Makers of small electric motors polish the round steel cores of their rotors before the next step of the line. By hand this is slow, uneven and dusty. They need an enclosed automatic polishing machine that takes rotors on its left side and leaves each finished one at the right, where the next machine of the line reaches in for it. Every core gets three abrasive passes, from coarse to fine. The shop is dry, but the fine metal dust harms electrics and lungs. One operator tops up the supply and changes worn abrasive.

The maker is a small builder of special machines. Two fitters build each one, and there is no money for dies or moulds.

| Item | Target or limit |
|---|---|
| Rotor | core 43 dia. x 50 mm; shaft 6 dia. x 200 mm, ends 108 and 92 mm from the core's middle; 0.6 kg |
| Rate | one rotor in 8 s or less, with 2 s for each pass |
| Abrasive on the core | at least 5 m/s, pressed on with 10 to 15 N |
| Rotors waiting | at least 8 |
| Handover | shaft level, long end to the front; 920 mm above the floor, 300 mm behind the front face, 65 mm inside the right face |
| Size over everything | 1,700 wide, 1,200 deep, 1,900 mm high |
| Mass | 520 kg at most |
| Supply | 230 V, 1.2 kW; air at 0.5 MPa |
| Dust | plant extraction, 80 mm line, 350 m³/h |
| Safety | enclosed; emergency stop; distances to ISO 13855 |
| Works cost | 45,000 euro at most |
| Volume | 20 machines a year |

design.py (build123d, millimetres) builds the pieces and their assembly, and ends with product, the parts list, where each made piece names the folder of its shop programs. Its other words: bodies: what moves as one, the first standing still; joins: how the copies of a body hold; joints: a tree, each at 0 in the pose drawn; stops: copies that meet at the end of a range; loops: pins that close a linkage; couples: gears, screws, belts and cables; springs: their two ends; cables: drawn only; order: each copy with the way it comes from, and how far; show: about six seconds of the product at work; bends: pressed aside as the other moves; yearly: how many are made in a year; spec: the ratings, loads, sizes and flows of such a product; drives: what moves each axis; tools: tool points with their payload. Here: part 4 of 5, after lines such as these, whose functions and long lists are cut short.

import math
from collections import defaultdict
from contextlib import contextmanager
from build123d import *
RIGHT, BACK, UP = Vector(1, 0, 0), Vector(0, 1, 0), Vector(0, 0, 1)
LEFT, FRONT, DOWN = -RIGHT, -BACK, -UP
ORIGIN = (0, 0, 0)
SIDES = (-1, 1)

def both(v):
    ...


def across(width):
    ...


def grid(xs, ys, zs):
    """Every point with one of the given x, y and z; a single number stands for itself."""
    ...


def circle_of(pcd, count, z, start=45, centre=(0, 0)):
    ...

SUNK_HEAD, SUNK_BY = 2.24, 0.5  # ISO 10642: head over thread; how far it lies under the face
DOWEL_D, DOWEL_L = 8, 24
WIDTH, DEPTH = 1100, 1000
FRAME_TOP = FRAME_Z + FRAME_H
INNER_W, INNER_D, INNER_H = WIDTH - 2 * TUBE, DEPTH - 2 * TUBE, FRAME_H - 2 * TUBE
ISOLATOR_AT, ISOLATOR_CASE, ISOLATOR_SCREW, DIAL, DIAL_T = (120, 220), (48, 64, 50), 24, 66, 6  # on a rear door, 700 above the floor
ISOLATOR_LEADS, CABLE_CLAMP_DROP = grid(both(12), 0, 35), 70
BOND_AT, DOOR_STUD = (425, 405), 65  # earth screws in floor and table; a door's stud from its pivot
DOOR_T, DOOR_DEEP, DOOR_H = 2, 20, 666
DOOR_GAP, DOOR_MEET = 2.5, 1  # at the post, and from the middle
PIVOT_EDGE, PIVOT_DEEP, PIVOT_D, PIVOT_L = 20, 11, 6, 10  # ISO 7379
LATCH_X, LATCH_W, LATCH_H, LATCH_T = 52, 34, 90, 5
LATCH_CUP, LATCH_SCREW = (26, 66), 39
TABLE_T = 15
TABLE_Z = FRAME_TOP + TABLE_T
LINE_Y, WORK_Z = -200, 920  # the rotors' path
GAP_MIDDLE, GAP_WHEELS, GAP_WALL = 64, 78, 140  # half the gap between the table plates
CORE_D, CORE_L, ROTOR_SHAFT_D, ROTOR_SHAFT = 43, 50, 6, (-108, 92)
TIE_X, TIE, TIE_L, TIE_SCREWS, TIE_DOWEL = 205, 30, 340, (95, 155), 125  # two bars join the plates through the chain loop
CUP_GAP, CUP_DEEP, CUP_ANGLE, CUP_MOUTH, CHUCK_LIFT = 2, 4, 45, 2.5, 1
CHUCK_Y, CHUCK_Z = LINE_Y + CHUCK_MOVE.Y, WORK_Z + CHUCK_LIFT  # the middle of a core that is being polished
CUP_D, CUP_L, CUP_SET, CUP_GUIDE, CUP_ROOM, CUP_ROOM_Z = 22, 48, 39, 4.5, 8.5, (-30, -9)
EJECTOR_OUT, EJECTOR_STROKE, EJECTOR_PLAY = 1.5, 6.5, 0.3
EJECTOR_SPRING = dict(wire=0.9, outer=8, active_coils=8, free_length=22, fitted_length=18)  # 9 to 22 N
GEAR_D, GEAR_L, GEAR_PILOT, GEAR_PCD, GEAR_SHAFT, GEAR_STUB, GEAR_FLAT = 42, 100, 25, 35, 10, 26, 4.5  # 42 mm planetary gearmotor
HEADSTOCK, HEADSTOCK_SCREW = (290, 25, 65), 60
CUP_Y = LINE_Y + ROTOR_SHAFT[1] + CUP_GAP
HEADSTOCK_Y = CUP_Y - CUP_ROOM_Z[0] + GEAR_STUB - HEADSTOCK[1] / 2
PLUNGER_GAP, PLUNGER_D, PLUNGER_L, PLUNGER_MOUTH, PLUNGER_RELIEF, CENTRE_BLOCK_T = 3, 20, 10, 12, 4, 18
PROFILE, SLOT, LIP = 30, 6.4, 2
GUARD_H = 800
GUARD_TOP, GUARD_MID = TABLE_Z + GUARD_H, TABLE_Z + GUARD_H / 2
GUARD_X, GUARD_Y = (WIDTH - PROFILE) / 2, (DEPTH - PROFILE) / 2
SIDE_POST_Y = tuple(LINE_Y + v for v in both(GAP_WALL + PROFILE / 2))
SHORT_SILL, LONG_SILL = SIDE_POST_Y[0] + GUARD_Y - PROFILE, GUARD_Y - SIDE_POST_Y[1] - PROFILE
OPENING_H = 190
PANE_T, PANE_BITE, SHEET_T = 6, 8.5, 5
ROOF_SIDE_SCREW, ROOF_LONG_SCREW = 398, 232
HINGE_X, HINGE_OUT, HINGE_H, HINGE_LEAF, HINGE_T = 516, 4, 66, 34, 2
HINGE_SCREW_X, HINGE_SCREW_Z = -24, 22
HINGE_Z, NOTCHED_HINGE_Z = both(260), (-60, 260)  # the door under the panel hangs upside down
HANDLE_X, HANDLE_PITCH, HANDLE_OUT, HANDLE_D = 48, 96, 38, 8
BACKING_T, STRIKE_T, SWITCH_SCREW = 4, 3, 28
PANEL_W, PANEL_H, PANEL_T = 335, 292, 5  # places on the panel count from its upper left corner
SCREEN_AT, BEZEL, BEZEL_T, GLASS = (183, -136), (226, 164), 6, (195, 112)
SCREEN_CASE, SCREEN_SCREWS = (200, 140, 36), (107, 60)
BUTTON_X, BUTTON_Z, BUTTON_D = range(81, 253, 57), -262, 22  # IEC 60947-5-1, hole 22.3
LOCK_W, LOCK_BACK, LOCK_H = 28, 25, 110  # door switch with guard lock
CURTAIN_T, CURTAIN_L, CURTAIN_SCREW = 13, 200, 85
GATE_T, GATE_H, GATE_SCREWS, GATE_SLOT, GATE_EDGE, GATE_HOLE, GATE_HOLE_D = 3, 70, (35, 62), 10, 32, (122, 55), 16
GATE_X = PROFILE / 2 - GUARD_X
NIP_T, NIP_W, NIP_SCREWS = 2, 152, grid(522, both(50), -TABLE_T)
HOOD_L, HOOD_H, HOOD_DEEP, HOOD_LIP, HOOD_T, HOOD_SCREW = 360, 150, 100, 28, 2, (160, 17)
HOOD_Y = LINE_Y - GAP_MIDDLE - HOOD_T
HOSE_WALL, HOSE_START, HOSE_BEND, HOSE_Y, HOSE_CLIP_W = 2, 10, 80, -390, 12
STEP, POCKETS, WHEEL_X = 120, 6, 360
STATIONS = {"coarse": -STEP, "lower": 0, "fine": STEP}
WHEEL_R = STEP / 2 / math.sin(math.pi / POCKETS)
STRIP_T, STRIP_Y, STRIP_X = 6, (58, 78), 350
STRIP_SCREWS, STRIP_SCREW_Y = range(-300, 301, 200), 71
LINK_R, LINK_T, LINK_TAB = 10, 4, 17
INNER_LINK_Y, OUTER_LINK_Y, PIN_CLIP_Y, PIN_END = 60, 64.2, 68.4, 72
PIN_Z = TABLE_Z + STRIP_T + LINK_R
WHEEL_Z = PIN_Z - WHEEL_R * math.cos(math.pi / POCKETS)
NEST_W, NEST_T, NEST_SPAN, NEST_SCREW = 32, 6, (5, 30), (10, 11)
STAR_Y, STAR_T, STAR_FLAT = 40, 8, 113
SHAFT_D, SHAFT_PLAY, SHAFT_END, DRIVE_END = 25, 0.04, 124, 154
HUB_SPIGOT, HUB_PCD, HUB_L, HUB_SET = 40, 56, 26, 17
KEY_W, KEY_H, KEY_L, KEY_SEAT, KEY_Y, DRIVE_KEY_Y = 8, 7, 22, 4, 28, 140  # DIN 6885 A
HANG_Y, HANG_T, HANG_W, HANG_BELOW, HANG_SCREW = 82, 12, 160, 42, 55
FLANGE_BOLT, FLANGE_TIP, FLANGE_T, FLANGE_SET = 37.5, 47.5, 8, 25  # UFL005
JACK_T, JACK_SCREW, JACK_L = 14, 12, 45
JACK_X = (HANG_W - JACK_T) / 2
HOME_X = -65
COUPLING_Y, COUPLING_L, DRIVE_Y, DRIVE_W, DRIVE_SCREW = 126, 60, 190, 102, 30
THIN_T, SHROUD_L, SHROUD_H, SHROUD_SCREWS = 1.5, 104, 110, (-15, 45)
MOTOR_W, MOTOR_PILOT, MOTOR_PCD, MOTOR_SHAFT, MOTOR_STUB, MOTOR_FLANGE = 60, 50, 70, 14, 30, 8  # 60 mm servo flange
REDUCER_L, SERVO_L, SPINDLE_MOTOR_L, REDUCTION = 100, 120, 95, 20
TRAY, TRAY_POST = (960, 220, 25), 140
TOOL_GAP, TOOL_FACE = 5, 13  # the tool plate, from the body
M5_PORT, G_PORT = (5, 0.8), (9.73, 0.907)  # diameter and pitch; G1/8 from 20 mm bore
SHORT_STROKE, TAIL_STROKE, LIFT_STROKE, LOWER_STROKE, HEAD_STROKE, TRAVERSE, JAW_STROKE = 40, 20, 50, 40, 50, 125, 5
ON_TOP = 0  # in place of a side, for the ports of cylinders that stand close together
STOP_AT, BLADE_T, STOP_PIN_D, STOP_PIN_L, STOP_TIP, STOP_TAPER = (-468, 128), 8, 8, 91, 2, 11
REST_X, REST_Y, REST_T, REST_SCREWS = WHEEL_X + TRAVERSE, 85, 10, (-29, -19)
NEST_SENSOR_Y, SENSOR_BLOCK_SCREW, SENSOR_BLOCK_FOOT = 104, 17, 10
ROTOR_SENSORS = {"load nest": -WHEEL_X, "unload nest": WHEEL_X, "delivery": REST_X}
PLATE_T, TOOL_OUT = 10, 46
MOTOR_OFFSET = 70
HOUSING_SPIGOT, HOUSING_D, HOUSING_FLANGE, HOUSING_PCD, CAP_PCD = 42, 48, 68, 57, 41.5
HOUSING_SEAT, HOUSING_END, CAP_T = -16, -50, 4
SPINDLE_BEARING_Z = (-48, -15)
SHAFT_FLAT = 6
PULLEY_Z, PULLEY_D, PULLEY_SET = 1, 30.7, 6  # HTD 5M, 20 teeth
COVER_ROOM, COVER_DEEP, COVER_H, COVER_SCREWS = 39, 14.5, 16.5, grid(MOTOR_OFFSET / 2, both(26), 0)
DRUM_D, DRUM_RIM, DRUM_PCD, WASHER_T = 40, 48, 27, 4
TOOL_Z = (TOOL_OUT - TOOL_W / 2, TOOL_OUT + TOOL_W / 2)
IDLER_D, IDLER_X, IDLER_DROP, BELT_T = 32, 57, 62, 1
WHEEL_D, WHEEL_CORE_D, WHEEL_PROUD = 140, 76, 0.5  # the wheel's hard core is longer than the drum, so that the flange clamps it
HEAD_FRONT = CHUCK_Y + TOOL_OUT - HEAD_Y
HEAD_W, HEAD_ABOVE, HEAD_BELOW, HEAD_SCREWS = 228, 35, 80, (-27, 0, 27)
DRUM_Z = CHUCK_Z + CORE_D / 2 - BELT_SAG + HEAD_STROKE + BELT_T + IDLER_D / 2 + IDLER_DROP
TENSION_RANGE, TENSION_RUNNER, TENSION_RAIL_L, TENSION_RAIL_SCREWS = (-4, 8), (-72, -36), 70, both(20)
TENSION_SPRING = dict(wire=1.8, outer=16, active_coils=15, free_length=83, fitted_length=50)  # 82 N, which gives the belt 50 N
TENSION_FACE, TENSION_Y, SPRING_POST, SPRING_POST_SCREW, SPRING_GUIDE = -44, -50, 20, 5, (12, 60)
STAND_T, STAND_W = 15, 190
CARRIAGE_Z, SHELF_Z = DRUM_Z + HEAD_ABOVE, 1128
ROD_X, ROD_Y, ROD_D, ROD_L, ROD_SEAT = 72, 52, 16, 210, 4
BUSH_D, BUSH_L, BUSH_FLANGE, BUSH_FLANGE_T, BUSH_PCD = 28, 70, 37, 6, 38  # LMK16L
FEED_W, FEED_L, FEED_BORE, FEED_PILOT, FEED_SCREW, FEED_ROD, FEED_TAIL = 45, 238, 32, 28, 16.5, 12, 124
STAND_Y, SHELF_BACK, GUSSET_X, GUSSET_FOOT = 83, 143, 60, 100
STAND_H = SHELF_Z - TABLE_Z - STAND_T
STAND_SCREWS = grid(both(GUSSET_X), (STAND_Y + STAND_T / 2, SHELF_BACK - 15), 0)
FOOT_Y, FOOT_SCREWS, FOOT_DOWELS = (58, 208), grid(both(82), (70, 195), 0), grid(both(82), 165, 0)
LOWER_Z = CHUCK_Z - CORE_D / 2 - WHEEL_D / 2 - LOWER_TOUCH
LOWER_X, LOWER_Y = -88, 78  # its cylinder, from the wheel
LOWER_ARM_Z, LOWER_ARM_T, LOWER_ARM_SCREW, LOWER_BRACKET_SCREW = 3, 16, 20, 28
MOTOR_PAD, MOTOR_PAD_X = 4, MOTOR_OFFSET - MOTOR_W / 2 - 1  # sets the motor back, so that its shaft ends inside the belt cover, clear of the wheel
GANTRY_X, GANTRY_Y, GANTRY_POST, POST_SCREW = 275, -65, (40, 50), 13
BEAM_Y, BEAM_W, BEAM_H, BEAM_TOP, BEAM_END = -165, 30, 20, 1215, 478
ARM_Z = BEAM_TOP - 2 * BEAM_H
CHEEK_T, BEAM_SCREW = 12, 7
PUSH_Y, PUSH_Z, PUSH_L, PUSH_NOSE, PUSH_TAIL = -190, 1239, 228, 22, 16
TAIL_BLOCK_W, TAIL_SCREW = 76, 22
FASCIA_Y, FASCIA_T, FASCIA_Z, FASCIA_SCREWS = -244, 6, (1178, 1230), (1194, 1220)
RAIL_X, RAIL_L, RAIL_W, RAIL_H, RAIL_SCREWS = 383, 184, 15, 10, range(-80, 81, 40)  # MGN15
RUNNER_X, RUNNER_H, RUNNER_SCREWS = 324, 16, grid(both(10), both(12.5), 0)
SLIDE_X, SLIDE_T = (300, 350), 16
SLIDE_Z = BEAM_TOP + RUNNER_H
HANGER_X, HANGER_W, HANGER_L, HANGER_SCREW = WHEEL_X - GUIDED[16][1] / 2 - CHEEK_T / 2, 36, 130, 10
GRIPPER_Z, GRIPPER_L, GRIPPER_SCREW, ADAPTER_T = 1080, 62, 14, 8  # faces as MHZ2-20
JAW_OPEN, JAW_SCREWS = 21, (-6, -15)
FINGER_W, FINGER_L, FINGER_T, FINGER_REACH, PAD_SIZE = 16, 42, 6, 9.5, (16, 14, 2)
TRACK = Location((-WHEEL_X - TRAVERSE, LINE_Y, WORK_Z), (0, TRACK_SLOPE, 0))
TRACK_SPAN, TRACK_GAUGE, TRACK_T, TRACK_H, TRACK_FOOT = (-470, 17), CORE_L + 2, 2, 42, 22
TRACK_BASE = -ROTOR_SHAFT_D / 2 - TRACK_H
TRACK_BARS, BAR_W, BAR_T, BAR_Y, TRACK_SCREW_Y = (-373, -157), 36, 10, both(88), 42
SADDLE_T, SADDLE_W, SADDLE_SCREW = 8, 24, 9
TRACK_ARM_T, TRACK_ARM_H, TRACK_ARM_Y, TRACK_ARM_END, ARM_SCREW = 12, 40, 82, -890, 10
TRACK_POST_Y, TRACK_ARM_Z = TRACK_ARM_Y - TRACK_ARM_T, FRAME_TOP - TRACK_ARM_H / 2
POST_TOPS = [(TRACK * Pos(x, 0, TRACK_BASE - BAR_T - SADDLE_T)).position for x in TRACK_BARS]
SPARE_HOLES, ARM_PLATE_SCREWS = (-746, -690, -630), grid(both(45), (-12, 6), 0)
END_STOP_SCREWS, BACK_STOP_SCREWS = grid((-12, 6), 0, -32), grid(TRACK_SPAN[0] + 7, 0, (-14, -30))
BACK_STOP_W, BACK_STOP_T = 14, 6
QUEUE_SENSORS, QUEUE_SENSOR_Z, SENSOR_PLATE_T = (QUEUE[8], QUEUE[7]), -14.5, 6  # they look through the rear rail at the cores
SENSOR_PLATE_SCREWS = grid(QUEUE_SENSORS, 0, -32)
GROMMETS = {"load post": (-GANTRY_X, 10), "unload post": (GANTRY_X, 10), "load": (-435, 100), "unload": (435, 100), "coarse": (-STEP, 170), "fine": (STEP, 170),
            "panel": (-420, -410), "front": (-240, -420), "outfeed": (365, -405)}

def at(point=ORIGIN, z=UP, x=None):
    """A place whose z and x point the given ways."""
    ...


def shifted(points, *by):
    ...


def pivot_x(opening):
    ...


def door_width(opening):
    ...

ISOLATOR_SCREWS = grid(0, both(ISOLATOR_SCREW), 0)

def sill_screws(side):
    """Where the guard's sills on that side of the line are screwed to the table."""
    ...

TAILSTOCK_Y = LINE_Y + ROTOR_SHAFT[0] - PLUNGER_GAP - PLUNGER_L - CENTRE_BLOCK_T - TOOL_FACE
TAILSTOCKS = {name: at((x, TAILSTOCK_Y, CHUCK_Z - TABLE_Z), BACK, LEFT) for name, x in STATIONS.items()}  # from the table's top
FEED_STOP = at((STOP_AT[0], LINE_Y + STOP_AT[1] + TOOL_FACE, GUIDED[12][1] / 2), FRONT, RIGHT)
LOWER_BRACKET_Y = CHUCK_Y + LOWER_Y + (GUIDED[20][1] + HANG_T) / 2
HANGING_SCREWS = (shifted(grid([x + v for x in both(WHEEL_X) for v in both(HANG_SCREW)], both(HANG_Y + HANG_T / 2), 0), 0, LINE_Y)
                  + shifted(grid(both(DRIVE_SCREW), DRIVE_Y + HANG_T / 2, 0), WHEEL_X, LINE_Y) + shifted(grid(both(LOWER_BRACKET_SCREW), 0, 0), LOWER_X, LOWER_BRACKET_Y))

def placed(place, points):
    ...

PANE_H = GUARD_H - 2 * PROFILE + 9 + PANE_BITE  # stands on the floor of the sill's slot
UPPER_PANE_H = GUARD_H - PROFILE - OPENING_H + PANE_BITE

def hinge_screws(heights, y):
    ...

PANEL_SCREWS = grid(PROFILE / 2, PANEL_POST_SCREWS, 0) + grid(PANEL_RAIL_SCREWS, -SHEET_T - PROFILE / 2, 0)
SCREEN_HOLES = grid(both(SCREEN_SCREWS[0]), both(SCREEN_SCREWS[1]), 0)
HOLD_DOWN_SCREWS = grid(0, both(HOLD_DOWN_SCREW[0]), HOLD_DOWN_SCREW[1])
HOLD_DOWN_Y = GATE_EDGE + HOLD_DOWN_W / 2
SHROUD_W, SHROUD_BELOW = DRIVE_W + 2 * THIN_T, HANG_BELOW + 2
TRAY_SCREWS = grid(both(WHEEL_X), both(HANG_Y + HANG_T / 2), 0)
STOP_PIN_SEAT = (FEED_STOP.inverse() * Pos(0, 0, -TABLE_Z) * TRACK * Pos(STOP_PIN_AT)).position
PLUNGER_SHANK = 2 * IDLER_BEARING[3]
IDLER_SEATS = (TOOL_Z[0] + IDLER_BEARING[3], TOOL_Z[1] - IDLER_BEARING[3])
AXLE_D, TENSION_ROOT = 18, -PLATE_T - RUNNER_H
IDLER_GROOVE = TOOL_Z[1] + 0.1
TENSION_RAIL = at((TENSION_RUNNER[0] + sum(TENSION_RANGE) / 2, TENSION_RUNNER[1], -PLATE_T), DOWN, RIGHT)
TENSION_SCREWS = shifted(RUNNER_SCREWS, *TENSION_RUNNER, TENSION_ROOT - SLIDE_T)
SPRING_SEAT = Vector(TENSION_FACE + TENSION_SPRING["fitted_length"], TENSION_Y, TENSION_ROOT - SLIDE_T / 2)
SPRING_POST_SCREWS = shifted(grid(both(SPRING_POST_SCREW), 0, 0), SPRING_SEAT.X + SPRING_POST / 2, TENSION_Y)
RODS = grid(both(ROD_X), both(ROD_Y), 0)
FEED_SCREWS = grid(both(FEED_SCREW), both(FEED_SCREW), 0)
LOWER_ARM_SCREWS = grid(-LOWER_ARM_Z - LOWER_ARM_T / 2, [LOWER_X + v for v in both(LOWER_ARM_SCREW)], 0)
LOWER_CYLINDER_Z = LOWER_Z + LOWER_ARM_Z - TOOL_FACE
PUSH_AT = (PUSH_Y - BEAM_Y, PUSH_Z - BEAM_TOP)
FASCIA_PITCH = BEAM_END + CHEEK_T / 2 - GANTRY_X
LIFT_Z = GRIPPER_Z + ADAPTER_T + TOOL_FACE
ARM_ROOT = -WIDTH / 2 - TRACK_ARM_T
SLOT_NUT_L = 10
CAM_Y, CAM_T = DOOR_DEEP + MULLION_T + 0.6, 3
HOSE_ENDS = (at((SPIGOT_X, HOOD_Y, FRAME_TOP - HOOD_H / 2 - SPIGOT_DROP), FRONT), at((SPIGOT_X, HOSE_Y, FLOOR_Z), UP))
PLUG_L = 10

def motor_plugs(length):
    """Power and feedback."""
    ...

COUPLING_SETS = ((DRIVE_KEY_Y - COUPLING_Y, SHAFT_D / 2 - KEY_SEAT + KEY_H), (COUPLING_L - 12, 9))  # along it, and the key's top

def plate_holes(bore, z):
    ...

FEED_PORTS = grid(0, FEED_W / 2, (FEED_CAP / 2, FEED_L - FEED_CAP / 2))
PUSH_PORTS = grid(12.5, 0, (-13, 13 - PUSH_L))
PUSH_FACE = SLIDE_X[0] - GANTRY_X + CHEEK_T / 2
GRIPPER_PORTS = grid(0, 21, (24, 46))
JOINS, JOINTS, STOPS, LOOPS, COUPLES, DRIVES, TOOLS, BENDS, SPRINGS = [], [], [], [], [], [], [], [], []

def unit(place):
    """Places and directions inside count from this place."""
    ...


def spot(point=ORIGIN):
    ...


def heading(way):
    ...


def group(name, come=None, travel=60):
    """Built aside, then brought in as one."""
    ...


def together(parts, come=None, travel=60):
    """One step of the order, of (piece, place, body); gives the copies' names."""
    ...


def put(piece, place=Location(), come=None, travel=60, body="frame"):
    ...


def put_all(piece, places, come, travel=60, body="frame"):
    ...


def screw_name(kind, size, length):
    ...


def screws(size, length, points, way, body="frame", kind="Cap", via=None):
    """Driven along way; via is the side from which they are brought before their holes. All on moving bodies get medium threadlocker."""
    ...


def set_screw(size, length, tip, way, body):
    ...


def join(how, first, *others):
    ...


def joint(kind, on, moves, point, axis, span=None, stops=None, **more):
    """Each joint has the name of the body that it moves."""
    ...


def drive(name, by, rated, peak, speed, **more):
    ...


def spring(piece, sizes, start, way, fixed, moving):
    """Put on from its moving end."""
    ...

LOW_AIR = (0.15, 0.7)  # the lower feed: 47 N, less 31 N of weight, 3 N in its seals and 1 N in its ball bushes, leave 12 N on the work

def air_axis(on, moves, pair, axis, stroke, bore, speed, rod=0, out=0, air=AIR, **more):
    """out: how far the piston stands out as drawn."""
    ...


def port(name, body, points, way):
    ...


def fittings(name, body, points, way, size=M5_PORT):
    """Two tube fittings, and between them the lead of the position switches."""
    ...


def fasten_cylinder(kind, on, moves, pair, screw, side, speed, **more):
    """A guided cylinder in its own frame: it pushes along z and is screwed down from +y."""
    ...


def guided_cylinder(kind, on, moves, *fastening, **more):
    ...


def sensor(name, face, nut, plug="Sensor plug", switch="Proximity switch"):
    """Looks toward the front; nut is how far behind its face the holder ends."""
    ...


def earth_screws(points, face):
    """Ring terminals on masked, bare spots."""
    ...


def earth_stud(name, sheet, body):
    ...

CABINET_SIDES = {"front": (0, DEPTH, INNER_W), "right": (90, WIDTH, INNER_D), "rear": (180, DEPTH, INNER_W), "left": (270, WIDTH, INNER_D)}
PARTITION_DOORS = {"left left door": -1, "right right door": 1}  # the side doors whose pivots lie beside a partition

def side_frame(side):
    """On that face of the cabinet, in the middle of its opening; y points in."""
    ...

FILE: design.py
def build_table():
    """The two plates close in on the conveyor from front and rear."""
    with unit(Pos(0, 0, TABLE_Z)):
        for side, piece in zip(SIDES, ("Front table", "Rear table")):
            with group(piece.lower(), BACK * side, 450):
                plate = put(piece)
                earth_screws([(BOND_AT[0], side * BOND_AT[1], -TABLE_T)], DOWN)
                put("Wear strip", Pos(0, LINE_Y, 0) * Rot(0, 0, 90 - 90 * side), UP)
                screws(4, 16, grid(STRIP_SCREWS, LINE_Y + side * STRIP_SCREW_Y, STRIP_T - SUNK_BY), DOWN, kind="Countersunk")
                join("snap", plate, *put_all("Grommet", [Pos(x, y) for x, y in GROMMETS.values() if (y - LINE_Y) * side > 0], UP))
        screws(6, 25, shifted(HANGING_SCREWS, 0, 0, -SUNK_BY), DOWN, kind="Countersunk")
        with unit(Pos(0, LINE_Y, -TABLE_T)):
            put_all("Tie bar", [Pos(x, 0, 0) for x in both(TIE_X)], FRONT, 500)
            for side, plate in zip(SIDES, ("Front table-1", "Rear table-1")):
                join("press", plate, *put_all("Dowel", [Pos(p) for p in grid(both(TIE_X), side * TIE_DOWEL, -DOWEL_L / 2)], UP, 40))
                screws(8, 40, grid(both(TIE_X), [side * y for y in TIE_SCREWS], -TIE), UP)


def bearing(kind, z, inner, outer, come):
    return together([(f"{kind} bearing inner", Pos(0, 0, z), inner), (f"{kind} bearing outer", Pos(0, 0, z), outer)], come, 90)


def build_spindle(head, name, wheel=False):
    """Spindle, motor and toothed belt on the plate of a head; gives the drum."""
    spindle, rotor = f"{name} spindle", f"{name} motor"
    with group(spindle, DOWN, 90):
        shaft = put("Spindle", body=spindle)
        for z, come in zip(SPINDLE_BEARING_Z, (DOWN, UP)):
            join("press", bearing("Spindle", z, spindle, head, come)[0], shaft)
        put("Spindle housing", come=UP, travel=120, body=head)
        put("Spindle cap", Pos(0, 0, HOUSING_END), DOWN, 20, head)
        screws(3, 10, circle_of(CAP_PCD, 3, HOUSING_END - CAP_T, 0), UP, head)
    screws(4, 12, circle_of(HOUSING_PCD, 4, HOUSING_SEAT), UP, head)
    with unit(Pos(MOTOR_OFFSET, 0, -PLATE_T - wheel * MOTOR_PAD)):
        motor = together([("Spindle stator", Location(), head), ("Spindle rotor", Location(), rotor)], DOWN)
        screws(5, 16, circle_of(MOTOR_PCD, 4, -MOTOR_FLANGE), UP, head)
        port(rotor, head, motor_plugs(SPINDLE_MOTOR_L), DOWN)
    pulleys = []
    for x, body in ((0, spindle), (MOTOR_OFFSET, rotor)):
        pulleys.append(put("Toothed pulley", Pos(x, 0, PULLEY_Z), UP, 80, body))
        set_screw(4, 6, (x, SHAFT_FLAT, PULLEY_Z + PULLEY_SET), FRONT, body)
        joint("hinge", head, body, (x, 0, 0), UP)
    belt = put("Toothed belt", Pos(0, 0, PULLEY_Z + 1.5), "wound", body=head)  # it is endless, and slides on together with its two pulleys
    put("Belt cover", come=UP, travel=80, body=head)
    screws(4, 20, shifted(COVER_SCREWS, 0, 0, COVER_H - 4.5), DOWN, head)
    COUPLES.append({"follows": rotor, "drive": spindle, "between": pulleys[::-1], "belt": belt})
    drive(spindle, motor, 0.64, 1.15, 18000)
    drum = put("Drum", come=UP, body=spindle)
    set_screw(5, 12, (0, SHAFT_FLAT, TOOL_OUT), FRONT, spindle)
    if wheel:
        together([(piece, Location(), spindle) for piece in ("Wheel core", "Abrasive wheel")], UP)
    with unit(Pos(0, 0, TOOL_Z[1] + wheel * WHEEL_PROUD)):
        put("Drum flange", come=UP, body=spindle)
        screws(4, 14, circle_of(DRUM_PCD, 2, WASHER_T, 0), DOWN, spindle)
    return drum


def build_lower_head():
    head = "lower feed"
    with group("lower head", BACK, 200):
        put("Lower bracket", at((LOWER_X, LOWER_BRACKET_Y, LOWER_CYLINDER_Z), FRONT))
        with unit(at((LOWER_X, CHUCK_Y + LOWER_Y, LOWER_CYLINDER_Z), UP, LEFT)):
            guided_cylinder("Lower", "frame", head, 40, 1, 100, air=LOW_AIR)
            put("Lower arm", Pos(0, 0, TOOL_FACE), UP, body=head)
            screws(5, 16, plate_holes(20, TOOL_FACE + LOWER_ARM_T - 7), DOWN, head)
        with unit(at((0, CHUCK_Y + TOOL_OUT, LOWER_Z), FRONT, DOWN)):
            put("Lower plate", come=UP, body=head)
            screws(5, 20, LOWER_ARM_SCREWS, DOWN, head)
            build_spindle(head, "lower", wheel=True)


def build_hood():
    with group("dust hood", FRONT, 260):
        hood = put("Dust hood", at((0, HOOD_Y, FRAME_TOP - HOOD_H / 2), BACK, LEFT))
        join("weld", hood, put("Spigot", HOSE_ENDS[0], FRONT))
    screws(6, 12, grid(both(HOOD_SCREW[0]), HOOD_Y - HOOD_SCREW[1], FRAME_TOP - HOOD_T), UP)


def build_hose():
    hose = put("Suction hose", HOSE_ENDS[1], "threaded")
    for end in HOSE_ENDS:
        join("clamp", hose, put("Hose clip", end * Pos(0, 0, 2 * HOSE_START), "opened"))


def build_wheels(body, shaft):
    with group(f"{body} shaft", UP):
        put(shaft, at(z=BACK), body=body)
        put_all("Key", [at((SHAFT_D / 2 - KEY_SEAT, y, 0), BACK) for y in both(KEY_Y)], RIGHT, 20, body)
        for side in SIDES:
            with unit(at((0, side * STAR_Y, 0), BACK * side)):
                put("Hub", come=UP, travel=150, body=body)
                set_screw(6, 6, (SHAFT_D / 2 - KEY_SEAT + KEY_H, 0, -HUB_SET), LEFT, body)
                put("Star wheel", come=UP, travel=130, body=body)
                screws(6, 16, circle_of(HUB_PCD, 3, STAR_T, 60), DOWN, body)


def build_shaft_bearings(body, take_up):
    for side in SIDES:
        put("Take-up plate" if take_up else "Drive plate", at((0, side * (HANG_Y + HANG_T / 2), 0), FRONT), BACK * side, 90)
        with unit(at((0, side * (HANG_Y + HANG_T), 0), BACK * side)):
            together([("Flange housing", Location(), "frame"), ("Flange insert", Location(), body)], UP, 70)
            set_screw(6, 6, (0, (SHAFT_D - SHAFT_PLAY) / 2, FLANGE_SET), FRONT, body)
            screws(8, 30 if take_up else 20, grid(both(FLANGE_BOLT), 0, FLANGE_T), DOWN)
            if take_up:
                put_all("Nut M8", [at(p, DOWN) for p in grid(both(FLANGE_BOLT), 0, -HANG_T)], [DOWN * 12, BACK * side * 65, UP * 100])
                put("Jack block", Pos(JACK_X, 0, 0), UP)
                screws(5, 25, grid(JACK_X, both(JACK_SCREW), JACK_T), DOWN)
                put("Nut M6", at((JACK_X + JACK_T / 2, 0, 6), RIGHT), RIGHT, 20)
                screws(6, JACK_L, [(FLANGE_TIP + JACK_L, 0, 6)], LEFT, kind="Set")


def build_chain_drive():
    sensor("home", (HOME_X, STAR_Y + STAR_T + 2, 0), HANG_Y + HANG_T - STAR_Y - STAR_T - 2)
    put("Key", at((SHAFT_D / 2 - KEY_SEAT, DRIVE_KEY_Y, 0), BACK), RIGHT, 20, "chain")
    put("Coupling", at((0, COUPLING_Y, 0), BACK), BACK, 40, "chain")
    with unit(at((0, DRIVE_Y + HANG_T, 0), FRONT)):
        with group("chain drive", DOWN):
            put("Drive bracket", Pos(0, 0, HANG_T / 2))
            _, sun, carrier = together([("Reducer case", Location(), "frame"), ("Reducer input", Location(), "chain motor"), ("Reducer output", Location(), "chain")], DOWN)
            for x, y, z in circle_of(MOTOR_PCD, 4, -MOTOR_FLANGE):
                screws(5, 16, [(x, y, z)], UP, via=Vector(x, y))
            with unit(Pos(0, 0, -REDUCER_L)):
                motor = together([("Servo stator", Location(), "frame"), ("Servo rotor", Location(), "chain motor")], DOWN)
                screws(5, 16, circle_of(MOTOR_PCD, 4, -MOTOR_FLANGE), UP)
                port("chain motor", "frame", motor_plugs(SERVO_L), DOWN)
    for along, key in COUPLING_SETS:
        set_screw(6, 12, (key, COUPLING_Y + along, 0), LEFT, "chain")
    for side in SIDES:
        put("Coupling guard", Pos(side * SHROUD_W / 2, DRIVE_Y + HANG_T - SHROUD_L / 2, -SHROUD_BELOW) * Rot(0, 0, 90 * side), DOWN, SHROUD_H + 10)
        screws(4, 8, grid(side * SHROUD_W / 2, DRIVE_Y + HANG_T / 2, SHROUD_SCREWS), LEFT * side, kind="Button")
    # The chain indexes without end. The range is one whole step, after which each link stands where the next one stood
    joint("hinge", "frame", "chain", ORIGIN, BACK, (0, 360 / POCKETS))
    joint("hinge", "frame", "chain motor", (0, DRIVE_Y + REDUCER_L, 0), BACK)
    COUPLES.append({"follows": "chain motor", "drive": "chain", "ratio": REDUCTION, "between": [sun, carrier], "unit": True})
    drive("chain", motor, 24, 44, 150)


def chain_pins():
    """Clockwise from the upper left, as seen from the front."""
    rise, count = PIN_Z - WHEEL_Z, 2 * WHEEL_X // STEP + 2
    half = [Vector(-WHEEL_X - STEP / 2 + k * STEP, 0, rise) for k in range(count)] + [Vector(WHEEL_X + WHEEL_R, 0, 0)]
    return half + [-p for p in half]


def build_chain():
    """Both runs are taut, so that each moves as one between the star wheels. Gives each link's nests."""
    pins = chain_pins()
    # Every link pivots on its pins; those that keep their angle during one step are listed as one body
    pin_bodies = ["idler wheels"] + 5 * ["upper run"] + 4 * ["chain"] + 5 * ["return run"] + 3 * ["idler wheels"]
    link_bodies = 6 * ["upper run"] + 3 * ["chain"] + 6 * ["return run"] + 3 * ["idler wheels"]
    nests = defaultdict(list)
    for p, body in zip(pins, pin_bodies):
        put("Cross pin", at(p, BACK), (p - RIGHT * max(-WHEEL_X, min(WHEEL_X, p.X))).normalized(), 30, body)
    for side in SIDES:
        for k in [*range(1, len(pins), 2), *range(0, len(pins), 2)]:
            a, b, body, y = pins[k], pins[(k + 1) % len(pins)], link_bodies[k], INNER_LINK_Y if k % 2 else OUTER_LINK_Y
            with unit(at((a + b) / 2 + BACK * side * y, FRONT * side, (b - a) * side)), group(f"{'rear' if side > 0 else 'front'} link {k + 1}", DOWN, 30):
                join("press", put("Link plate", body=body), *put_all("Link bush", [Pos(x, 0, -LINK_T) for x in across(STEP)], UP, 10, body))
                nests[k].append(put("Nest", come=UP, body=body))
                screws(3, 10, grid(both(NEST_SCREW[0]), NEST_SCREW[1], NEST_T), DOWN, body)
        together([("E-clip", at(p + BACK * side * (PIN_CLIP_Y + 0.05), BACK * side), body) for p, body in zip(pins, pin_bodies)], LEFT, 15)
    joint("hinge", "frame", "idler wheels", (-WHEEL_X, 0, 0), BACK)
    for run, driven, led in (("upper run", pins[6], pins[0]), ("return run", pins[9], pins[15])):
        joint("hinge", "chain", run, driven, BACK)
        LOOPS.append({"between": [run, "idler wheels"], "at": spot(led), "axis": BACK})
    return nests


def build_conveyor():
    with unit(Pos(0, LINE_Y, WHEEL_Z)):
        for x, body, shaft in zip(both(WHEEL_X), ("idler wheels", "chain"), ("Idler shaft", "Drive shaft")):
            with unit(Pos(x, 0, 0)):
                build_wheels(body, shaft)
        nests = build_chain()
        with unit(Pos(-WHEEL_X, 0, 0)):
            build_shaft_bearings("idler wheels", take_up=True)
        with unit(Pos(WHEEL_X, 0, 0)):
            build_shaft_bearings("chain", take_up=False)
            build_chain_drive()
        put_all("Tray post", [Pos(p) for p in shifted(TRAY_SCREWS, 0, 0, -HANG_BELOW)], DOWN, 20)
        with unit(Pos(0, 0, -HANG_BELOW - TRAY_POST - THIN_T)):
            put("Dust tray", come=DOWN)
            screws(6, 12, TRAY_SCREWS, UP)
    return nests


def build_tailstock(name):
    slide, centre, face = f"{name} tailstock", f"{name} centre", TOOL_FACE + CENTRE_BLOCK_T
    with group(slide, BACK):
        pair = together([("Tail cylinder", Location(), "frame"), ("Tail piston", Location(), slide)])
        holder = put("Centre block", Pos(0, 0, face), UP, body=slide)
        screws(6, 25, plate_holes(25, face), DOWN, slide)
        with group(centre, UP):
            plunger = put("Plunger", Pos(0, 0, face), body=centre)
            for z in (face - PLUNGER_SHANK / 2, face - PLUNGER_SHANK):
                inner, outer = bearing("Idler", z, centre, slide, DOWN)
                join("press", inner, plunger)
                join("press", outer, holder)
    fasten_cylinder("Tail", "frame", slide, pair, 70, ON_TOP, 60)
    joint("hinge", slide, centre, (0, 0, face), UP)


def build_work_spindle(name):
    """Gearmotor, ejector and drive cup go into the headstock from behind, as one. The origin is the cup's face."""
    work, ejector, flange = f"{name} work", f"{name} ejector", CUP_ROOM_Z[0] - GEAR_STUB
    with group(work, DOWN, 80):
        motor = together([("Gearmotor case", Pos(0, 0, flange), "frame"), ("Gearmotor output", Pos(0, 0, flange), work)])
        spring("Ejector spring", EJECTOR_SPRING, (0, 0, CUP_ROOM_Z[0]), UP, work, ejector)
        pin = put("Ejector", come=UP, body=ejector)
        cup = put("Drive cup", come=UP, body=work)
        set_screw(5, 6, (0, GEAR_FLAT, -CUP_SET), FRONT, work)
    screws(4, 35, circle_of(GEAR_PCD, 4, flange + HEADSTOCK[1]), DOWN)
    port(work, "frame", [(0, 0, flange - GEAR_L - PLUG_L)], DOWN)
    joint("hinge", "frame", work, ORIGIN, UP)
    joint("slide", work, ejector, ORIGIN, DOWN, (0, EJECTOR_STROKE), ([pin, cup], [pin, motor[1]]))
    drive(work, motor, 1.2, 2.4, 900)
    return cup


def build_headstock():
    """Gives each station's drive cup."""
    cups = {}
    with group("headstock", UP, 100):
        put("Headstock", Pos(0, HEADSTOCK_Y, TABLE_Z))
        for name, x in STATIONS.items():
            with unit(at((x, CUP_Y, CHUCK_Z), FRONT)):
                cups[name] = build_work_spindle(name)
    screws(8, 80, grid(both(HEADSTOCK_SCREW), HEADSTOCK_Y, TABLE_Z + HEADSTOCK[2]), DOWN)
    return cups


def build_stations():
    """Tailstocks, delivery rests, and the sensors at the two end nests and at the rests."""
    with unit(Pos(0, 0, TABLE_Z)):
        put("Locator bar", Pos(0, TAILSTOCK_Y, 0), UP)
        for name, place in TAILSTOCKS.items():
            with unit(place):
                build_tailstock(name)
    with unit(Pos(REST_X, LINE_Y, TABLE_Z)):
        put_all("Delivery rest", [Pos(0, y, 0) for y in both(REST_Y)], UP)
        screws(4, 20, grid(REST_SCREWS, both(REST_Y), REST_T), DOWN)
    for name, x in ROTOR_SENSORS.items():
        with unit(Pos(x, LINE_Y, TABLE_Z)):
            put("Sensor block", Pos(0, NEST_SENSOR_Y, 0), UP)
            screws(4, 20, grid(both(SENSOR_BLOCK_SCREW), NEST_SENSOR_Y + CHEEK_T / 2, SENSOR_BLOCK_FOOT), DOWN)
            sensor(name, (0, ROTOR_SHAFT[1] + 2, WORK_Z - TABLE_Z), NEST_SENSOR_Y + CHEEK_T - ROTOR_SHAFT[1] - 2)


def build_feed_stop():
    """Slides in from the rear, its pin through the window in the track."""
    stop, face, x, y = "feed stop", TOOL_FACE + SHORT_STROKE, STOP_PIN_SEAT.X, STOP_PIN_SEAT.Y
    with unit(Pos(0, 0, TABLE_Z) * FEED_STOP):
        with group(stop, [DOWN * 80, BACK * 100]):
            pair = together([("Short cylinder", Location(), "frame"), ("Short piston", Pos(0, 0, SHORT_STROKE), stop)])
            with group("stop blade and pin", UP):
                join("press", put("Stop blade", Pos(0, 0, face), body=stop), put("Stop pin", Pos(x, y, face + BLADE_T), UP, body=stop))
            screws(4, 14, plate_holes(12, face + BLADE_T), DOWN, stop)
        fasten_cylinder("Short", "frame", stop, pair, 30, 1, 200, out=SHORT_STROKE)


def build_tensioner(head, slide):
    """Gives the left idler's axle."""
    with unit(TENSION_RAIL):
        put("Tension rail", come=UP, body=head)
        screws(3, 12, grid(TENSION_RAIL_SCREWS, 0, RAIL_H - 4.5), DOWN, head)
        put("Runner", Pos(-sum(TENSION_RANGE) / 2, 0, 0), LEFT, TENSION_RAIL_L, slide)
    with group(slide, DOWN, 110):
        put("Tension slide", body=slide)
        axle = put("Tension axle", Pos(-IDLER_X, -IDLER_DROP, 0), UP, body=slide)
        screws(6, 25, [(-IDLER_X, -IDLER_DROP, TENSION_ROOT - SLIDE_T)], UP, slide)
    screws(3, 16, shifted(TENSION_SCREWS, 0, 0, 3.5), UP, slide)
    with group(f"{slide} spring", FRONT):
        post = put("Spring post", body=head)
        join("press", post, put("Spring guide", at(SPRING_SEAT + RIGHT * SPRING_POST, LEFT), LEFT, body=head))
        spring("Tension spring", TENSION_SPRING, SPRING_SEAT, LEFT, head, slide)
    screws(4, 20, SPRING_POST_SCREWS, DOWN, head)
    return axle


def build_belt(head, name, plate, drum):
    tensioner, rollers = f"{name} tensioner", {}
    axle = build_tensioner(head, tensioner)
    joint("slide", head, tensioner, (*TENSION_RUNNER, -PLATE_T), RIGHT, TENSION_RANGE, 2 * [[axle, plate]])
    put("Idler axle", Pos(IDLER_X, -IDLER_DROP, 0), UP, body=head)
    screws(6, 20, [(IDLER_X, -IDLER_DROP, -PLATE_T)], UP, head)
    for hand, x, carrier in zip(("left", "right"), both(IDLER_X), (tensioner, head)):
        idler = f"{name} {hand} idler"
        with unit(Pos(x, -IDLER_DROP, 0)):
            with group(idler, UP):
                rollers[idler] = put("Idler roller", body=idler)
                for z, come in ((TOOL_Z[0], DOWN), (IDLER_SEATS[1], UP)):
                    join("press", bearing("Idler", z, carrier, idler, come)[1], rollers[idler])
            put("E-clip", Pos(0, 0, IDLER_GROOVE + 0.05), LEFT, 15, carrier)
            joint("hinge", carrier, idler, (0, 0, TOOL_OUT), UP)
    belt = put("Abrasive belt", Pos(0, 0, TOOL_OUT), "threaded", body=head)  # from the front, with the left idler pushed in
    BENDS.append([belt, rollers[f"{name} left idler"]])
    COUPLES.extend({"follows": idler, "drive": f"{name} spindle", "between": [roller, drum], "belt": belt} for idler, roller in rollers.items())


def build_upper_head(name):
    head = f"{name} feed"
    with group(f"{name} module", [UP * 4, BACK * 100, UP * 200]):  # from the rear, its arch over the gearmotor
        with unit(Pos(0, 0, CARRIAGE_Z)):
            put("Carriage", body=head)
            put_all("Guide rod", [Pos(p) for p in shifted(RODS, 0, 0, STAND_T - ROD_SEAT)], UP, body=head)
            screws(6, 16, shifted(RODS, 0, 0, 6), UP, head)
        plate = at((0, HEAD_FRONT, DRUM_Z), FRONT)
        head_plate = put("Head plate", plate, DOWN, body=head)
        screws(4, 16, grid(HEAD_SCREWS, HEAD_FRONT + PLATE_T / 2, CARRIAGE_Z + STAND_T - 6), DOWN, head)
        with unit(plate):
            build_belt(head, name, head_plate, build_spindle(head, name))
        with unit(Pos(0, 0, SHELF_Z)), group(f"{name} shelf", UP, ROD_L + 30):
            put("Shelf")
            put_all("Ball bush", [Pos(p) for p in RODS], DOWN, BUSH_L + 5)
            screws(4, 12, [p for rod in RODS for p in circle_of(BUSH_PCD, 4, 4 - BUSH_FLANGE_T, centre=rod)], UP)
            with unit(Pos(0, 0, STAND_T)):
                pair = together([("Feed cylinder", Location(), "frame"), ("Feed piston", Location(), head)], UP, 90)
                fittings(head, "frame", FEED_PORTS, BACK, G_PORT)
                air_axis("frame", head, pair, DOWN, HEAD_STROKE, FEED_BORE, 150, FEED_ROD, brake=True)  # the brake is a pilot check valve
            screws(6, 20, shifted(FEED_SCREWS, 0, 0, 7), UP)
        screws(6, 20, [(0, 0, CARRIAGE_Z + 6)], UP, head)
        with unit(Pos(0, 0, TABLE_Z)), group(f"{name} stand", BACK, 120):
            put("Stand foot")
            put("Stand", Pos(0, STAND_Y + STAND_T / 2, STAND_T), UP)
            put_all("Gusset", [Pos(p) for p in grid(both(GUSSET_X), STAND_Y + STAND_T, STAND_T)], BACK, 120)
            screws(8, 20, shifted(STAND_SCREWS, 0, 0, 9), UP)
            screws(8, 20, grid(both(GUSSET_X), STAND_Y + 9, STAND_T + STAND_H / 2), BACK)
        screws(8, 20, shifted(STAND_SCREWS, 0, 0, SHELF_Z + STAND_T - 9), DOWN)
    join("press", "Rear table-1", *put_all("Dowel", [Pos(p) for p in shifted(FOOT_DOWELS, 0, 0, TABLE_Z - DOWEL_L / 2)], UP))
    for point in shifted(FOOT_SCREWS, 0, 0, TABLE_Z + STAND_T):
        screws(8, 30, [point], DOWN, via=UP * 60)


def build_gripper(name, side):
    """Hanger, lift cylinder and gripper, as they hang from a slide."""
    traverse, lift = f"{name} traverse", f"{name} lift"
    put("Hanger", Pos(side * HANGER_X, LINE_Y, SLIDE_Z), body=traverse)
    cylinder = at((side * WHEEL_X, LINE_Y, LIFT_Z), DOWN, BACK * side)
    with unit(cylinder):
        guided_cylinder("Lift", traverse, lift, 35, side, 200, brake=True)  # the brake is a pilot check valve
    with unit(Pos(side * WHEEL_X, LINE_Y, GRIPPER_Z - GRIPPER_L)):
        with group(f"{name} hand", DOWN):
            jaws = {f"{name} rear finger": Rot(0, 0, 0), f"{name} front finger": Rot(0, 0, 180)}
            case, *slides = together([("Gripper", Location(), lift)] + [("Jaw", turn, finger) for finger, turn in jaws.items()])
            put("Gripper adapter", at((0, 0, GRIPPER_L + ADAPTER_T), DOWN, BACK), UP, body=lift)
            screws(4, 12, grid(0, both(GRIPPER_SCREW), GRIPPER_L + ADAPTER_T - 4.5), DOWN, lift)
        screws(4, 16, [(y, x, z) for x, y, z in plate_holes(16, GRIPPER_L)], UP, lift)
        fittings(f"{name} fingers", lift, GRIPPER_PORTS, BACK)
        TOOLS.append({"on": case, "at": spot((0, 0, WORK_Z + LIFT_STROKE + GRIPPER_L - GRIPPER_Z)), "payload_kg": 0.6})
        for (finger, turn), jaw in zip(jaws.items(), slides):
            with unit(turn * Pos(0, JAW_OPEN, 0)):
                with group(finger, BACK, 30):
                    tip = put("Finger", body=finger)
                    join("glue", put("Finger pad", at((0, FINGER_REACH, PAD_SIZE[1] / 2 - FINGER_L), FRONT), FRONT, 20, finger), tip)
                screws(4, 12, grid(0, FINGER_T, JAW_SCREWS), FRONT, finger)
                joint("slide", lift, finger, ORIGIN, FRONT, (0, JAW_STROKE), 2 * [[jaw, case]])
                drive(finger, [case, jaw], 42, 59, 50)  # one piston moves both jaws; each is listed as a drive


def build_gantry():
    with group("gantry", UP, 400):
        with unit(Pos(0, BEAM_Y, BEAM_TOP)):
            put("Beam")
            put("Tail block", come=UP)
            screws(5, 40, grid(both(TAIL_SCREW), 0, PUSH_AT[1] + 6), DOWN)
        for name, side in (("load", -1), ("unload", 1)):
            traverse, out = f"{name} traverse", RIGHT * side
            with group(f"{name} cylinder", [out * 20, UP * 80]):
                put("Nose cheek", Pos(side * GANTRY_X, BEAM_Y, BEAM_TOP))
                with unit(at((side * (GANTRY_X - CHEEK_T / 2), PUSH_Y, PUSH_Z), out, UP)):
                    pair = together([("Traverse cylinder", Location(), "frame"), ("Traverse piston", Location(), traverse)], DOWN)
                    put("Ring nut", Pos(0, 0, CHEEK_T), UP)
                    put("Thin nut M8", Pos(0, 0, PUSH_FACE - 4), UP, body=traverse)
                    fittings(traverse, "frame", PUSH_PORTS, RIGHT, G_PORT)
                    air_axis("frame", traverse, pair, UP, TRAVERSE, 20, 300)
            with group(f"{name} post", DOWN):
                put("Gantry post", Pos(side * GANTRY_X, GANTRY_Y, TABLE_Z))
                put("Gantry arm", Pos(side * GANTRY_X, GANTRY_Y, ARM_Z), UP)
                screws(8, 25, shifted(grid(side * GANTRY_X, both(POST_SCREW), ARM_Z + BEAM_H - 9), 0, GANTRY_Y), DOWN)
            with unit(Pos(0, BEAM_Y, BEAM_TOP)):
                screws(5, 50, grid(side * GANTRY_X, both(BEAM_SCREW), -2 * BEAM_H), UP)
                put("Profile rail", Pos(side * RAIL_X, 0, 0), UP)
                screws(3, 12, shifted(grid(RAIL_SCREWS, 0, RAIL_H - 4.5), side * RAIL_X, 0), DOWN)
                put("Runner", Pos(side * RUNNER_X, 0, 0), out, RAIL_L, traverse)
                put("Right slide" if side > 0 else "Left slide", Pos(side * RUNNER_X, 0, RUNNER_H), out, RAIL_L, traverse)
                screws(3, 16, shifted(RUNNER_SCREWS, side * RUNNER_X, 0, RUNNER_H + SLIDE_T - 3.5), DOWN, traverse)
            with group(f"{name} gripper", FRONT, 100):
                build_gripper(name, side)
            screws(5, 20, shifted(grid(side * HANGER_X, both(HANGER_SCREW), SLIDE_Z + SLIDE_T - 6), 0, LINE_Y), DOWN, traverse)
            with unit(Pos(side * BEAM_END, BEAM_Y, BEAM_TOP)):
                put("End cheek", Pos(out * CHEEK_T / 2), out)
                screws(5, 20, grid(side * CHEEK_T, both(BEAM_SCREW), -BEAM_H / 2), -out)
                put("Shock absorber", at((side * (SLIDE_X[1] + TRAVERSE - BEAM_END), *PUSH_AT), out), out)
                put("Absorber nut", at((side * CHEEK_T, *PUSH_AT), out), out)
            with unit(Pos(side * (GANTRY_X + FASCIA_PITCH / 2), FASCIA_Y, 0)):
                put("Fascia", Pos(0, 0, BEAM_TOP), FRONT)
                screws(4, 16, grid(across(FASCIA_PITCH), -FASCIA_T, FASCIA_SCREWS), BACK, kind="Button")
    screws(8, 30, shifted(grid(both(GANTRY_X), both(POST_SCREW), FRAME_TOP), 0, GANTRY_Y), UP)

def build_track():
    """Gives the rails."""
    root = at((-WIDTH / 2, LINE_Y, TRACK_ARM_Z), LEFT, FRONT)
    with group("track arms", LEFT):
        put("Arm plate", root)
        for side in SIDES:
            with unit(Pos(0, LINE_Y, TRACK_ARM_Z)):
                put("Track arm", Pos(ARM_ROOT, side * TRACK_ARM_Y, 0), LEFT)
                screws(5, 20, grid(-WIDTH / 2 - 6, side * TRACK_ARM_Y, both(ARM_SCREW + 2)), LEFT)
                for piece, top in zip(("Tall post", "Short post"), POST_TOPS):
                    put(piece, Pos(top.X, side * TRACK_POST_Y, 0), UP)
                screws(5, 20, grid([top.X for top in POST_TOPS], side * (TRACK_POST_Y - TRACK_ARM_T / 2), both(ARM_SCREW)), BACK * side)
    with unit(root):
        screws(5, 20, shifted(ARM_PLATE_SCREWS, 0, 0, TRACK_ARM_T), DOWN)
    with unit(TRACK):
        put_all("Saddle", [Pos(p) for p in grid(TRACK_BARS, both(TRACK_POST_Y + TRACK_ARM_T / 2), TRACK_BASE - BAR_T)], UP)
        put_all("Cross bar", [Pos(p) for p in grid(TRACK_BARS, 0, TRACK_BASE)], UP)
        screws(5, 25, grid([x + v for x in TRACK_BARS for v in both(SADDLE_SCREW)], both(TRACK_POST_Y), TRACK_BASE - 5), DOWN)
        with group("track rails", UP):
            rails = [put("Rear track rail", Pos(0, TRACK_GAUGE / 2, TRACK_BASE))]
            put("Sensor plate", Pos(0, TRACK_GAUGE / 2 + TRACK_T, 0), BACK)
            screws(4, 8, shifted(SENSOR_PLATE_SCREWS, 0, TRACK_GAUGE / 2), BACK, kind="Button")
            put("End stop", come=FRONT)
            put("Track spacer", Pos(BACK_STOP_SCREWS[0][0], 0, 0), FRONT)
            rails.append(put("Front track rail", Pos(0, -TRACK_GAUGE / 2, TRACK_BASE), FRONT))
            for side in SIDES:
                web = side * (TRACK_GAUGE / 2 + TRACK_T)
                screws(4, 10, shifted(END_STOP_SCREWS, 0, web), FRONT * side, kind="Button")
                put("Back stop", Pos(BACK_STOP_SCREWS[0][0], web + side * BACK_STOP_T / 2, 0), BACK * side)
                screws(4, 16, shifted(BACK_STOP_SCREWS, 0, web + side * BACK_STOP_T), FRONT * side)
        screws(4, 10, grid(TRACK_BARS, both(TRACK_SCREW_Y), TRACK_BASE + TRACK_T), DOWN, kind="Button")
        for name, x, plug in zip(("queue full", "queue low"), QUEUE_SENSORS, ("Red plug", "Green plug")):
            sensor(name, (x, TRACK_GAUGE / 2 + 0.5, QUEUE_SENSOR_Z), TRACK_T + SENSOR_PLATE_T - 0.5, plug, "Flush switch")
    return rails


def guard_member(piece, place, length, name, travel=60):
    """A rail with a connector screw in each end, whose heads slide into the posts' slots."""
    with group(name, UP, travel), unit(place):
        put(piece)
        for end in SIDES:
            screws(6, 16, [(end * (length / 2 + LIP), 0, 0)], LEFT * end, kind="Button")


def slot_nuts(points, face, along, travel):
    """Slid in along their slot, the farthest first."""
    for point in sorted(shifted(points, 0, 0), key=along.dot):
        put("Slot nut", at(point, face, along), along, travel)


GUARD_DOORS = {"front right": (0, 0), "front left": (0, 180), "rear left": (180, 0), "rear right": (180, 180)}  # turned about z, and end over end


def guard_door_frame(name):
    turn, flip = GUARD_DOORS[name]
    return Rot(0, 0, turn) * Pos(0, -DEPTH / 2, GUARD_MID) * Rot(0, flip, 0)


def hinge_heights(name):
    return NOTCHED_HINGE_Z if name == "front left" else HINGE_Z


def post_screws(name, x):
    return [(x, PROFILE / 2, z) for _, _, z in hinge_screws(hinge_heights(name), 0)]


PANEL = at((-WIDTH / 2, -DEPTH / 2, GUARD_TOP + SHEET_T), FRONT)


def build_openings():
    """Fixed covers low down, and a light curtain across the rest of each opening."""
    with unit(Pos(0, LINE_Y, TABLE_Z)):
        put("Chain cover", come=RIGHT, travel=110)
        screws(5, 10, shifted(NIP_SCREWS, 0, 0, NIP_T), DOWN, kind="Button")
        for side, piece, part in zip(SIDES, ("Front gate", "Rear gate"), ("sender", "receiver")):
            y = side * (GAP_WALL + PROFILE / 2)
            slot_nuts(grid(GATE_X, y, GATE_SCREWS), RIGHT, UP, GUARD_H)
            with unit(Pos(GATE_X, 0, 0)):
                with group(piece.lower(), UP, 120):
                    plate = put(piece)
                    put("Hold-down", Pos(0, side * HOLD_DOWN_Y, 0), LEFT)
                    screws(4, 12, shifted(HOLD_DOWN_SCREWS, GATE_T, side * HOLD_DOWN_Y), LEFT, kind="Button")
                    if side > 0:
                        join("snap", plate, put("Small grommet", at((GATE_T, *GATE_HOLE), RIGHT), RIGHT))
                screws(4, 8, grid(GATE_T, y, GATE_SCREWS), LEFT, kind="Button")
            for end, name, foot in zip(SIDES, ("load", "unload"), (GATE_H, 0)):
                stick = at((-end * GATE_X, y, foot + 2 + CURTAIN_L / 2), LEFT * end, DOWN * end * side)
                slot_nuts(placed(stick, grid(both(CURTAIN_SCREW), 0, 0)), LEFT * end, UP, GUARD_H)
                with unit(stick):
                    put(f"Curtain {part}", come=LEFT * end * side, travel=GUARD_H)
                    put_all(screw_name("Cap", 4, 12), [Pos(p) for p in grid(both(CURTAIN_SCREW), 0, CURTAIN_T / 2)], [UP * 22, FRONT * 70])
                    port(f"{name} {part}", "frame", [(0, -PROFILE / 2, CURTAIN_T / 2)], FRONT)


def build_guard():
    low, high = TABLE_Z + PROFILE / 2, GUARD_TOP - PROFILE / 2
    bays = (("Short sill", "Narrow pane", SHORT_SILL, (SIDE_POST_Y[0] - GUARD_Y) / 2), ("Long sill", "Wide pane", LONG_SILL, (SIDE_POST_Y[1] + GUARD_Y) / 2))
    for hand, x in zip(("left", "right"), both(GUARD_X)):
        for sill, _, length, y in bays:
            guard_member(sill, at((x, y, low), UP, BACK), length, f"{hand} {sill.lower()}")
    screws(6, 25, shifted(sill_screws(-1) + sill_screws(1), 0, 0, low), DOWN)
    for face, y in zip(("front", "rear"), both(GUARD_Y)):
        with group(f"{face} sill and post", UP):
            guard_member("Door rail", at((0, y, low), DOWN), WIDTH - 2 * PROFILE, f"{face} sill")
            put("Middle post", at((0, y, GUARD_MID), BACK, UP), UP)
            screws(6, 30, [(0, y, low)], UP)
    put_all("Corner post", [at(p, BACK, UP) for p in grid(both(GUARD_X), both(GUARD_Y), GUARD_MID)], UP)
    put_all("Side post", [at(p, BACK, UP) for p in grid(both(GUARD_X), SIDE_POST_Y, GUARD_MID - PROFILE / 2)], UP)
    build_openings()
    for x in both(GUARD_X):
        for side in SIDES:
            ledge = Vector(x, LINE_Y + side * GAP_WALL, TABLE_Z + OPENING_H - SLOT_NUT_L / 2)
            slot_nuts([ledge], FRONT * side, UP, GUARD_H)  # the upper pane stands on these
            set_screw(4, 8, ledge + BACK * side * 9, BACK * side, "frame")
        for piece, y, tall in [(sheet, y, PANE_H) for _, sheet, _, y in bays] + [("Upper pane", LINE_Y, UPPER_PANE_H)]:
            put(piece, at((x, y, GUARD_TOP - PROFILE + PANE_BITE - tall / 2), RIGHT), UP, GUARD_H)
    for name, (_, flip) in GUARD_DOORS.items():
        with unit(guard_door_frame(name)):
            slot_nuts(post_screws(name, WIDTH / 2 - PROFILE), LEFT, DOWN if flip else UP, GUARD_H)
            slot_nuts(grid(PROFILE / 2, PROFILE / 2, both(SWITCH_SCREW)), RIGHT, DOWN if flip else UP, GUARD_H)
    slot_nuts(placed(PANEL, PANEL_SCREWS[:2]), FRONT, UP, PANEL_H)
    for side, hand, face in zip(SIDES, ("left", "right"), ("front", "rear")):
        with group(f"{hand} roof rail and nuts", UP):
            guard_member("Roof rail", at((side * GUARD_X, 0, high), UP, BACK), DEPTH - 2 * PROFILE, f"{hand} roof rail")
            slot_nuts(grid(side * GUARD_X, both(ROOF_SIDE_SCREW), GUARD_TOP), UP, BACK, DEPTH)
        with group(f"{face} lintel and nuts", UP):
            guard_member("Door rail", Pos(0, side * GUARD_Y, high), WIDTH - 2 * PROFILE, f"{face} lintel")
            slot_nuts(grid(both(ROOF_LONG_SCREW), side * GUARD_Y, GUARD_TOP), UP, RIGHT, WIDTH)
            if face == "front":
                slot_nuts(placed(PANEL, PANEL_SCREWS[2:]), FRONT, LEFT, PANEL_W)
    screws(6, 30, grid(both(GUARD_X), SIDE_POST_Y, high) + grid(0, both(GUARD_Y), high), DOWN)


def build_panel():
    with unit(PANEL * Pos(0, 0, PANEL_T)):
        with group("control panel", UP):
            put("Control panel", Pos(0, 0, -PANEL_T))
            with unit(Pos(*SCREEN_AT)):
                join("glue", *together([("Touchscreen", Location(), "frame"), ("Screen glass", Location(), "frame")], UP))
                screws(4, 10, shifted(SCREEN_HOLES, 0, 0, -PANEL_T), UP, kind="Button")
                port("screen", "frame", grid((-70, -50), -40, -SCREEN_CASE[2]), DOWN)
            for x, (body, cap) in zip(BUTTON_X, (("Button", "Green"), ("Button", "Green"), ("Button", "Red"), ("Stop", "Mushroom"))):
                together([(f"{body} body", Pos(x, BUTTON_Z, 0), "frame"), (f"{cap} cap", Pos(x, BUTTON_Z, 0), "frame")], UP)
            put_all("Ring nut", [at(p, DOWN) for p in grid(BUTTON_X, BUTTON_Z, -PANEL_T)], DOWN)
            port("buttons", "frame", grid(BUTTON_X, BUTTON_Z, -42), DOWN)
        screws(4, 12, PANEL_SCREWS, DOWN)


def build_guard_door(name):
    door = f"{name} guard door"
    with unit(guard_door_frame(name)):
        switch = put("Door switch", Pos(PROFILE / 2, PROFILE / 2, 0), FRONT)
        put_all(screw_name("Cap", 4, 12), [at(p, RIGHT) for p in grid(PROFILE / 2 + 5, PROFILE / 2, both(SWITCH_SCREW))], [RIGHT * 40, FRONT * 100])
        port(f"{name} switch", "frame", [(PROFILE / 2 + 6, PROFILE / 2 + LOCK_BACK, 0)], BACK)
        with group(door, FRONT):
            put("Notched door" if name == "front left" else "Clear door", body=door)
            for z in hinge_heights(name):
                leaves = together([(leaf, Pos(HINGE_X, -HINGE_OUT, z), body) for leaf, body in (("Post leaf", "frame"), ("Door leaf", door))], FRONT)
                put("Hinge backing", at((HINGE_X + HINGE_SCREW_X, SHEET_T, z), BACK), BACK, body=door)
            screws(4, 10, hinge_screws(hinge_heights(name), -HINGE_T), BACK, door, "Button")
            put("Bow handle", Pos(HANDLE_X, 0, 0), FRONT, body=door)
            strike = put("Switch strike", Pos(0, SHEET_T, 0), BACK, body=door)
            screws(4, 16, grid(HANDLE_X, SHEET_T + STRIKE_T, across(HANDLE_PITCH)), FRONT, door, "Button")
        screws(4, 8, post_screws(name, WIDTH / 2 - PROFILE - HINGE_T), RIGHT, kind="Button", via=BACK * 60)
        joint("hinge", "frame", door, (HINGE_X, -HINGE_OUT, 0), UP, (0, 90), ([strike, switch], leaves))


def build_isolator(door):
    pair = together([("Isolator dial", Location(), door), ("Isolator handle", Location(), "main switch")], DOWN)
    put("Isolator", Pos(0, 0, DOOR_T), UP, body=door)
    screws(4, 16, shifted(ISOLATOR_SCREWS, 0, 0, -DIAL_T), UP, door, "Button")
    put("Cable clamp", Pos(0, -CABLE_CLAMP_DROP, DOOR_T), UP, body=door)
    screws(4, 10, [(0, -CABLE_CLAMP_DROP, 0)], UP, door, "Button")
    port("isolator", door, shifted(ISOLATOR_LEADS, 0, -ISOLATOR_CASE[1] / 2), FRONT)
    return pair


DOOR_SWING = 120


def build_cabinet_door(side, hand, flip):
    opening = CABINET_SIDES[side][2]
    door, latch = f"{side} {hand} door", f"{side} {hand} latch"
    piece = "Side door" if opening == INNER_D else {"front right door": "Tan door", "rear left door": "Switch door"}.get(door, "Wide door")
    face = at((DOOR_MEET + door_width(opening) / 2, 0, 0), BACK)
    way_in = [BACK * 20 + LEFT * 30, LEFT * 190, BACK * 85] if door in PARTITION_DOORS else [BACK * 105 + LEFT * 60]
    reach = 30 if opening == INNER_W else 90
    with unit(side_frame(side) * Rot(0, flip, 0)):
        with group(door, FRONT):
            leaf = put(piece, face, body=door)
            with unit(at((pivot_x(opening) - DOOR_STUD, DOOR_T, 0), BACK)):
                earth_stud(door, leaf, door)
            if piece == "Switch door":
                with unit(face * Pos(*ISOLATOR_AT)):
                    switch = build_isolator(door)
            pair = together([("Latch cup", Pos(LATCH_X, 0, 0), door), ("Latch knob", Pos(LATCH_X, 0, 0), latch)], FRONT)
            screws(4, 6, grid(LATCH_X, DOOR_T, both(LATCH_SCREW)), FRONT, door, "Button")
        for end in SIDES:
            pivot = at((pivot_x(opening), PIVOT_DEEP, end * INNER_H / 2), DOWN * end)
            if heading(UP * end).Z < 0:  # the door stands on it; the gap above takes the frame's tolerance
                put("Door washer", pivot, FRONT)
            put("Pivot screw", pivot, [DOWN * end * 50, *way_in])
        put("Latch cam", Pos(LATCH_X, CAM_Y, 0), BACK, reach, latch)
        screws(4, 8, [(LATCH_X, CAM_Y + CAM_T, 0)], FRONT, latch, "Button", via=BACK * (reach - 8))
        joint("hinge", "frame", door, (pivot_x(opening), PIVOT_DEEP, 0), UP, (0, DOOR_SWING), after={latch: 90})
        joint("hinge", door, latch, (LATCH_X, 0, 0), BACK, holds_by=pair)  # a quarter turn between stops inside the bought latch
        if piece == "Switch door":
            joint("hinge", door, "main switch", (face * Pos(*ISOLATOR_AT)).position, BACK, holds_by=switch)  # a quarter turn between its own detents


EJECTED = EJECTOR_OUT + CUP_DEEP  # how far a chucked rotor pushes the ejector in
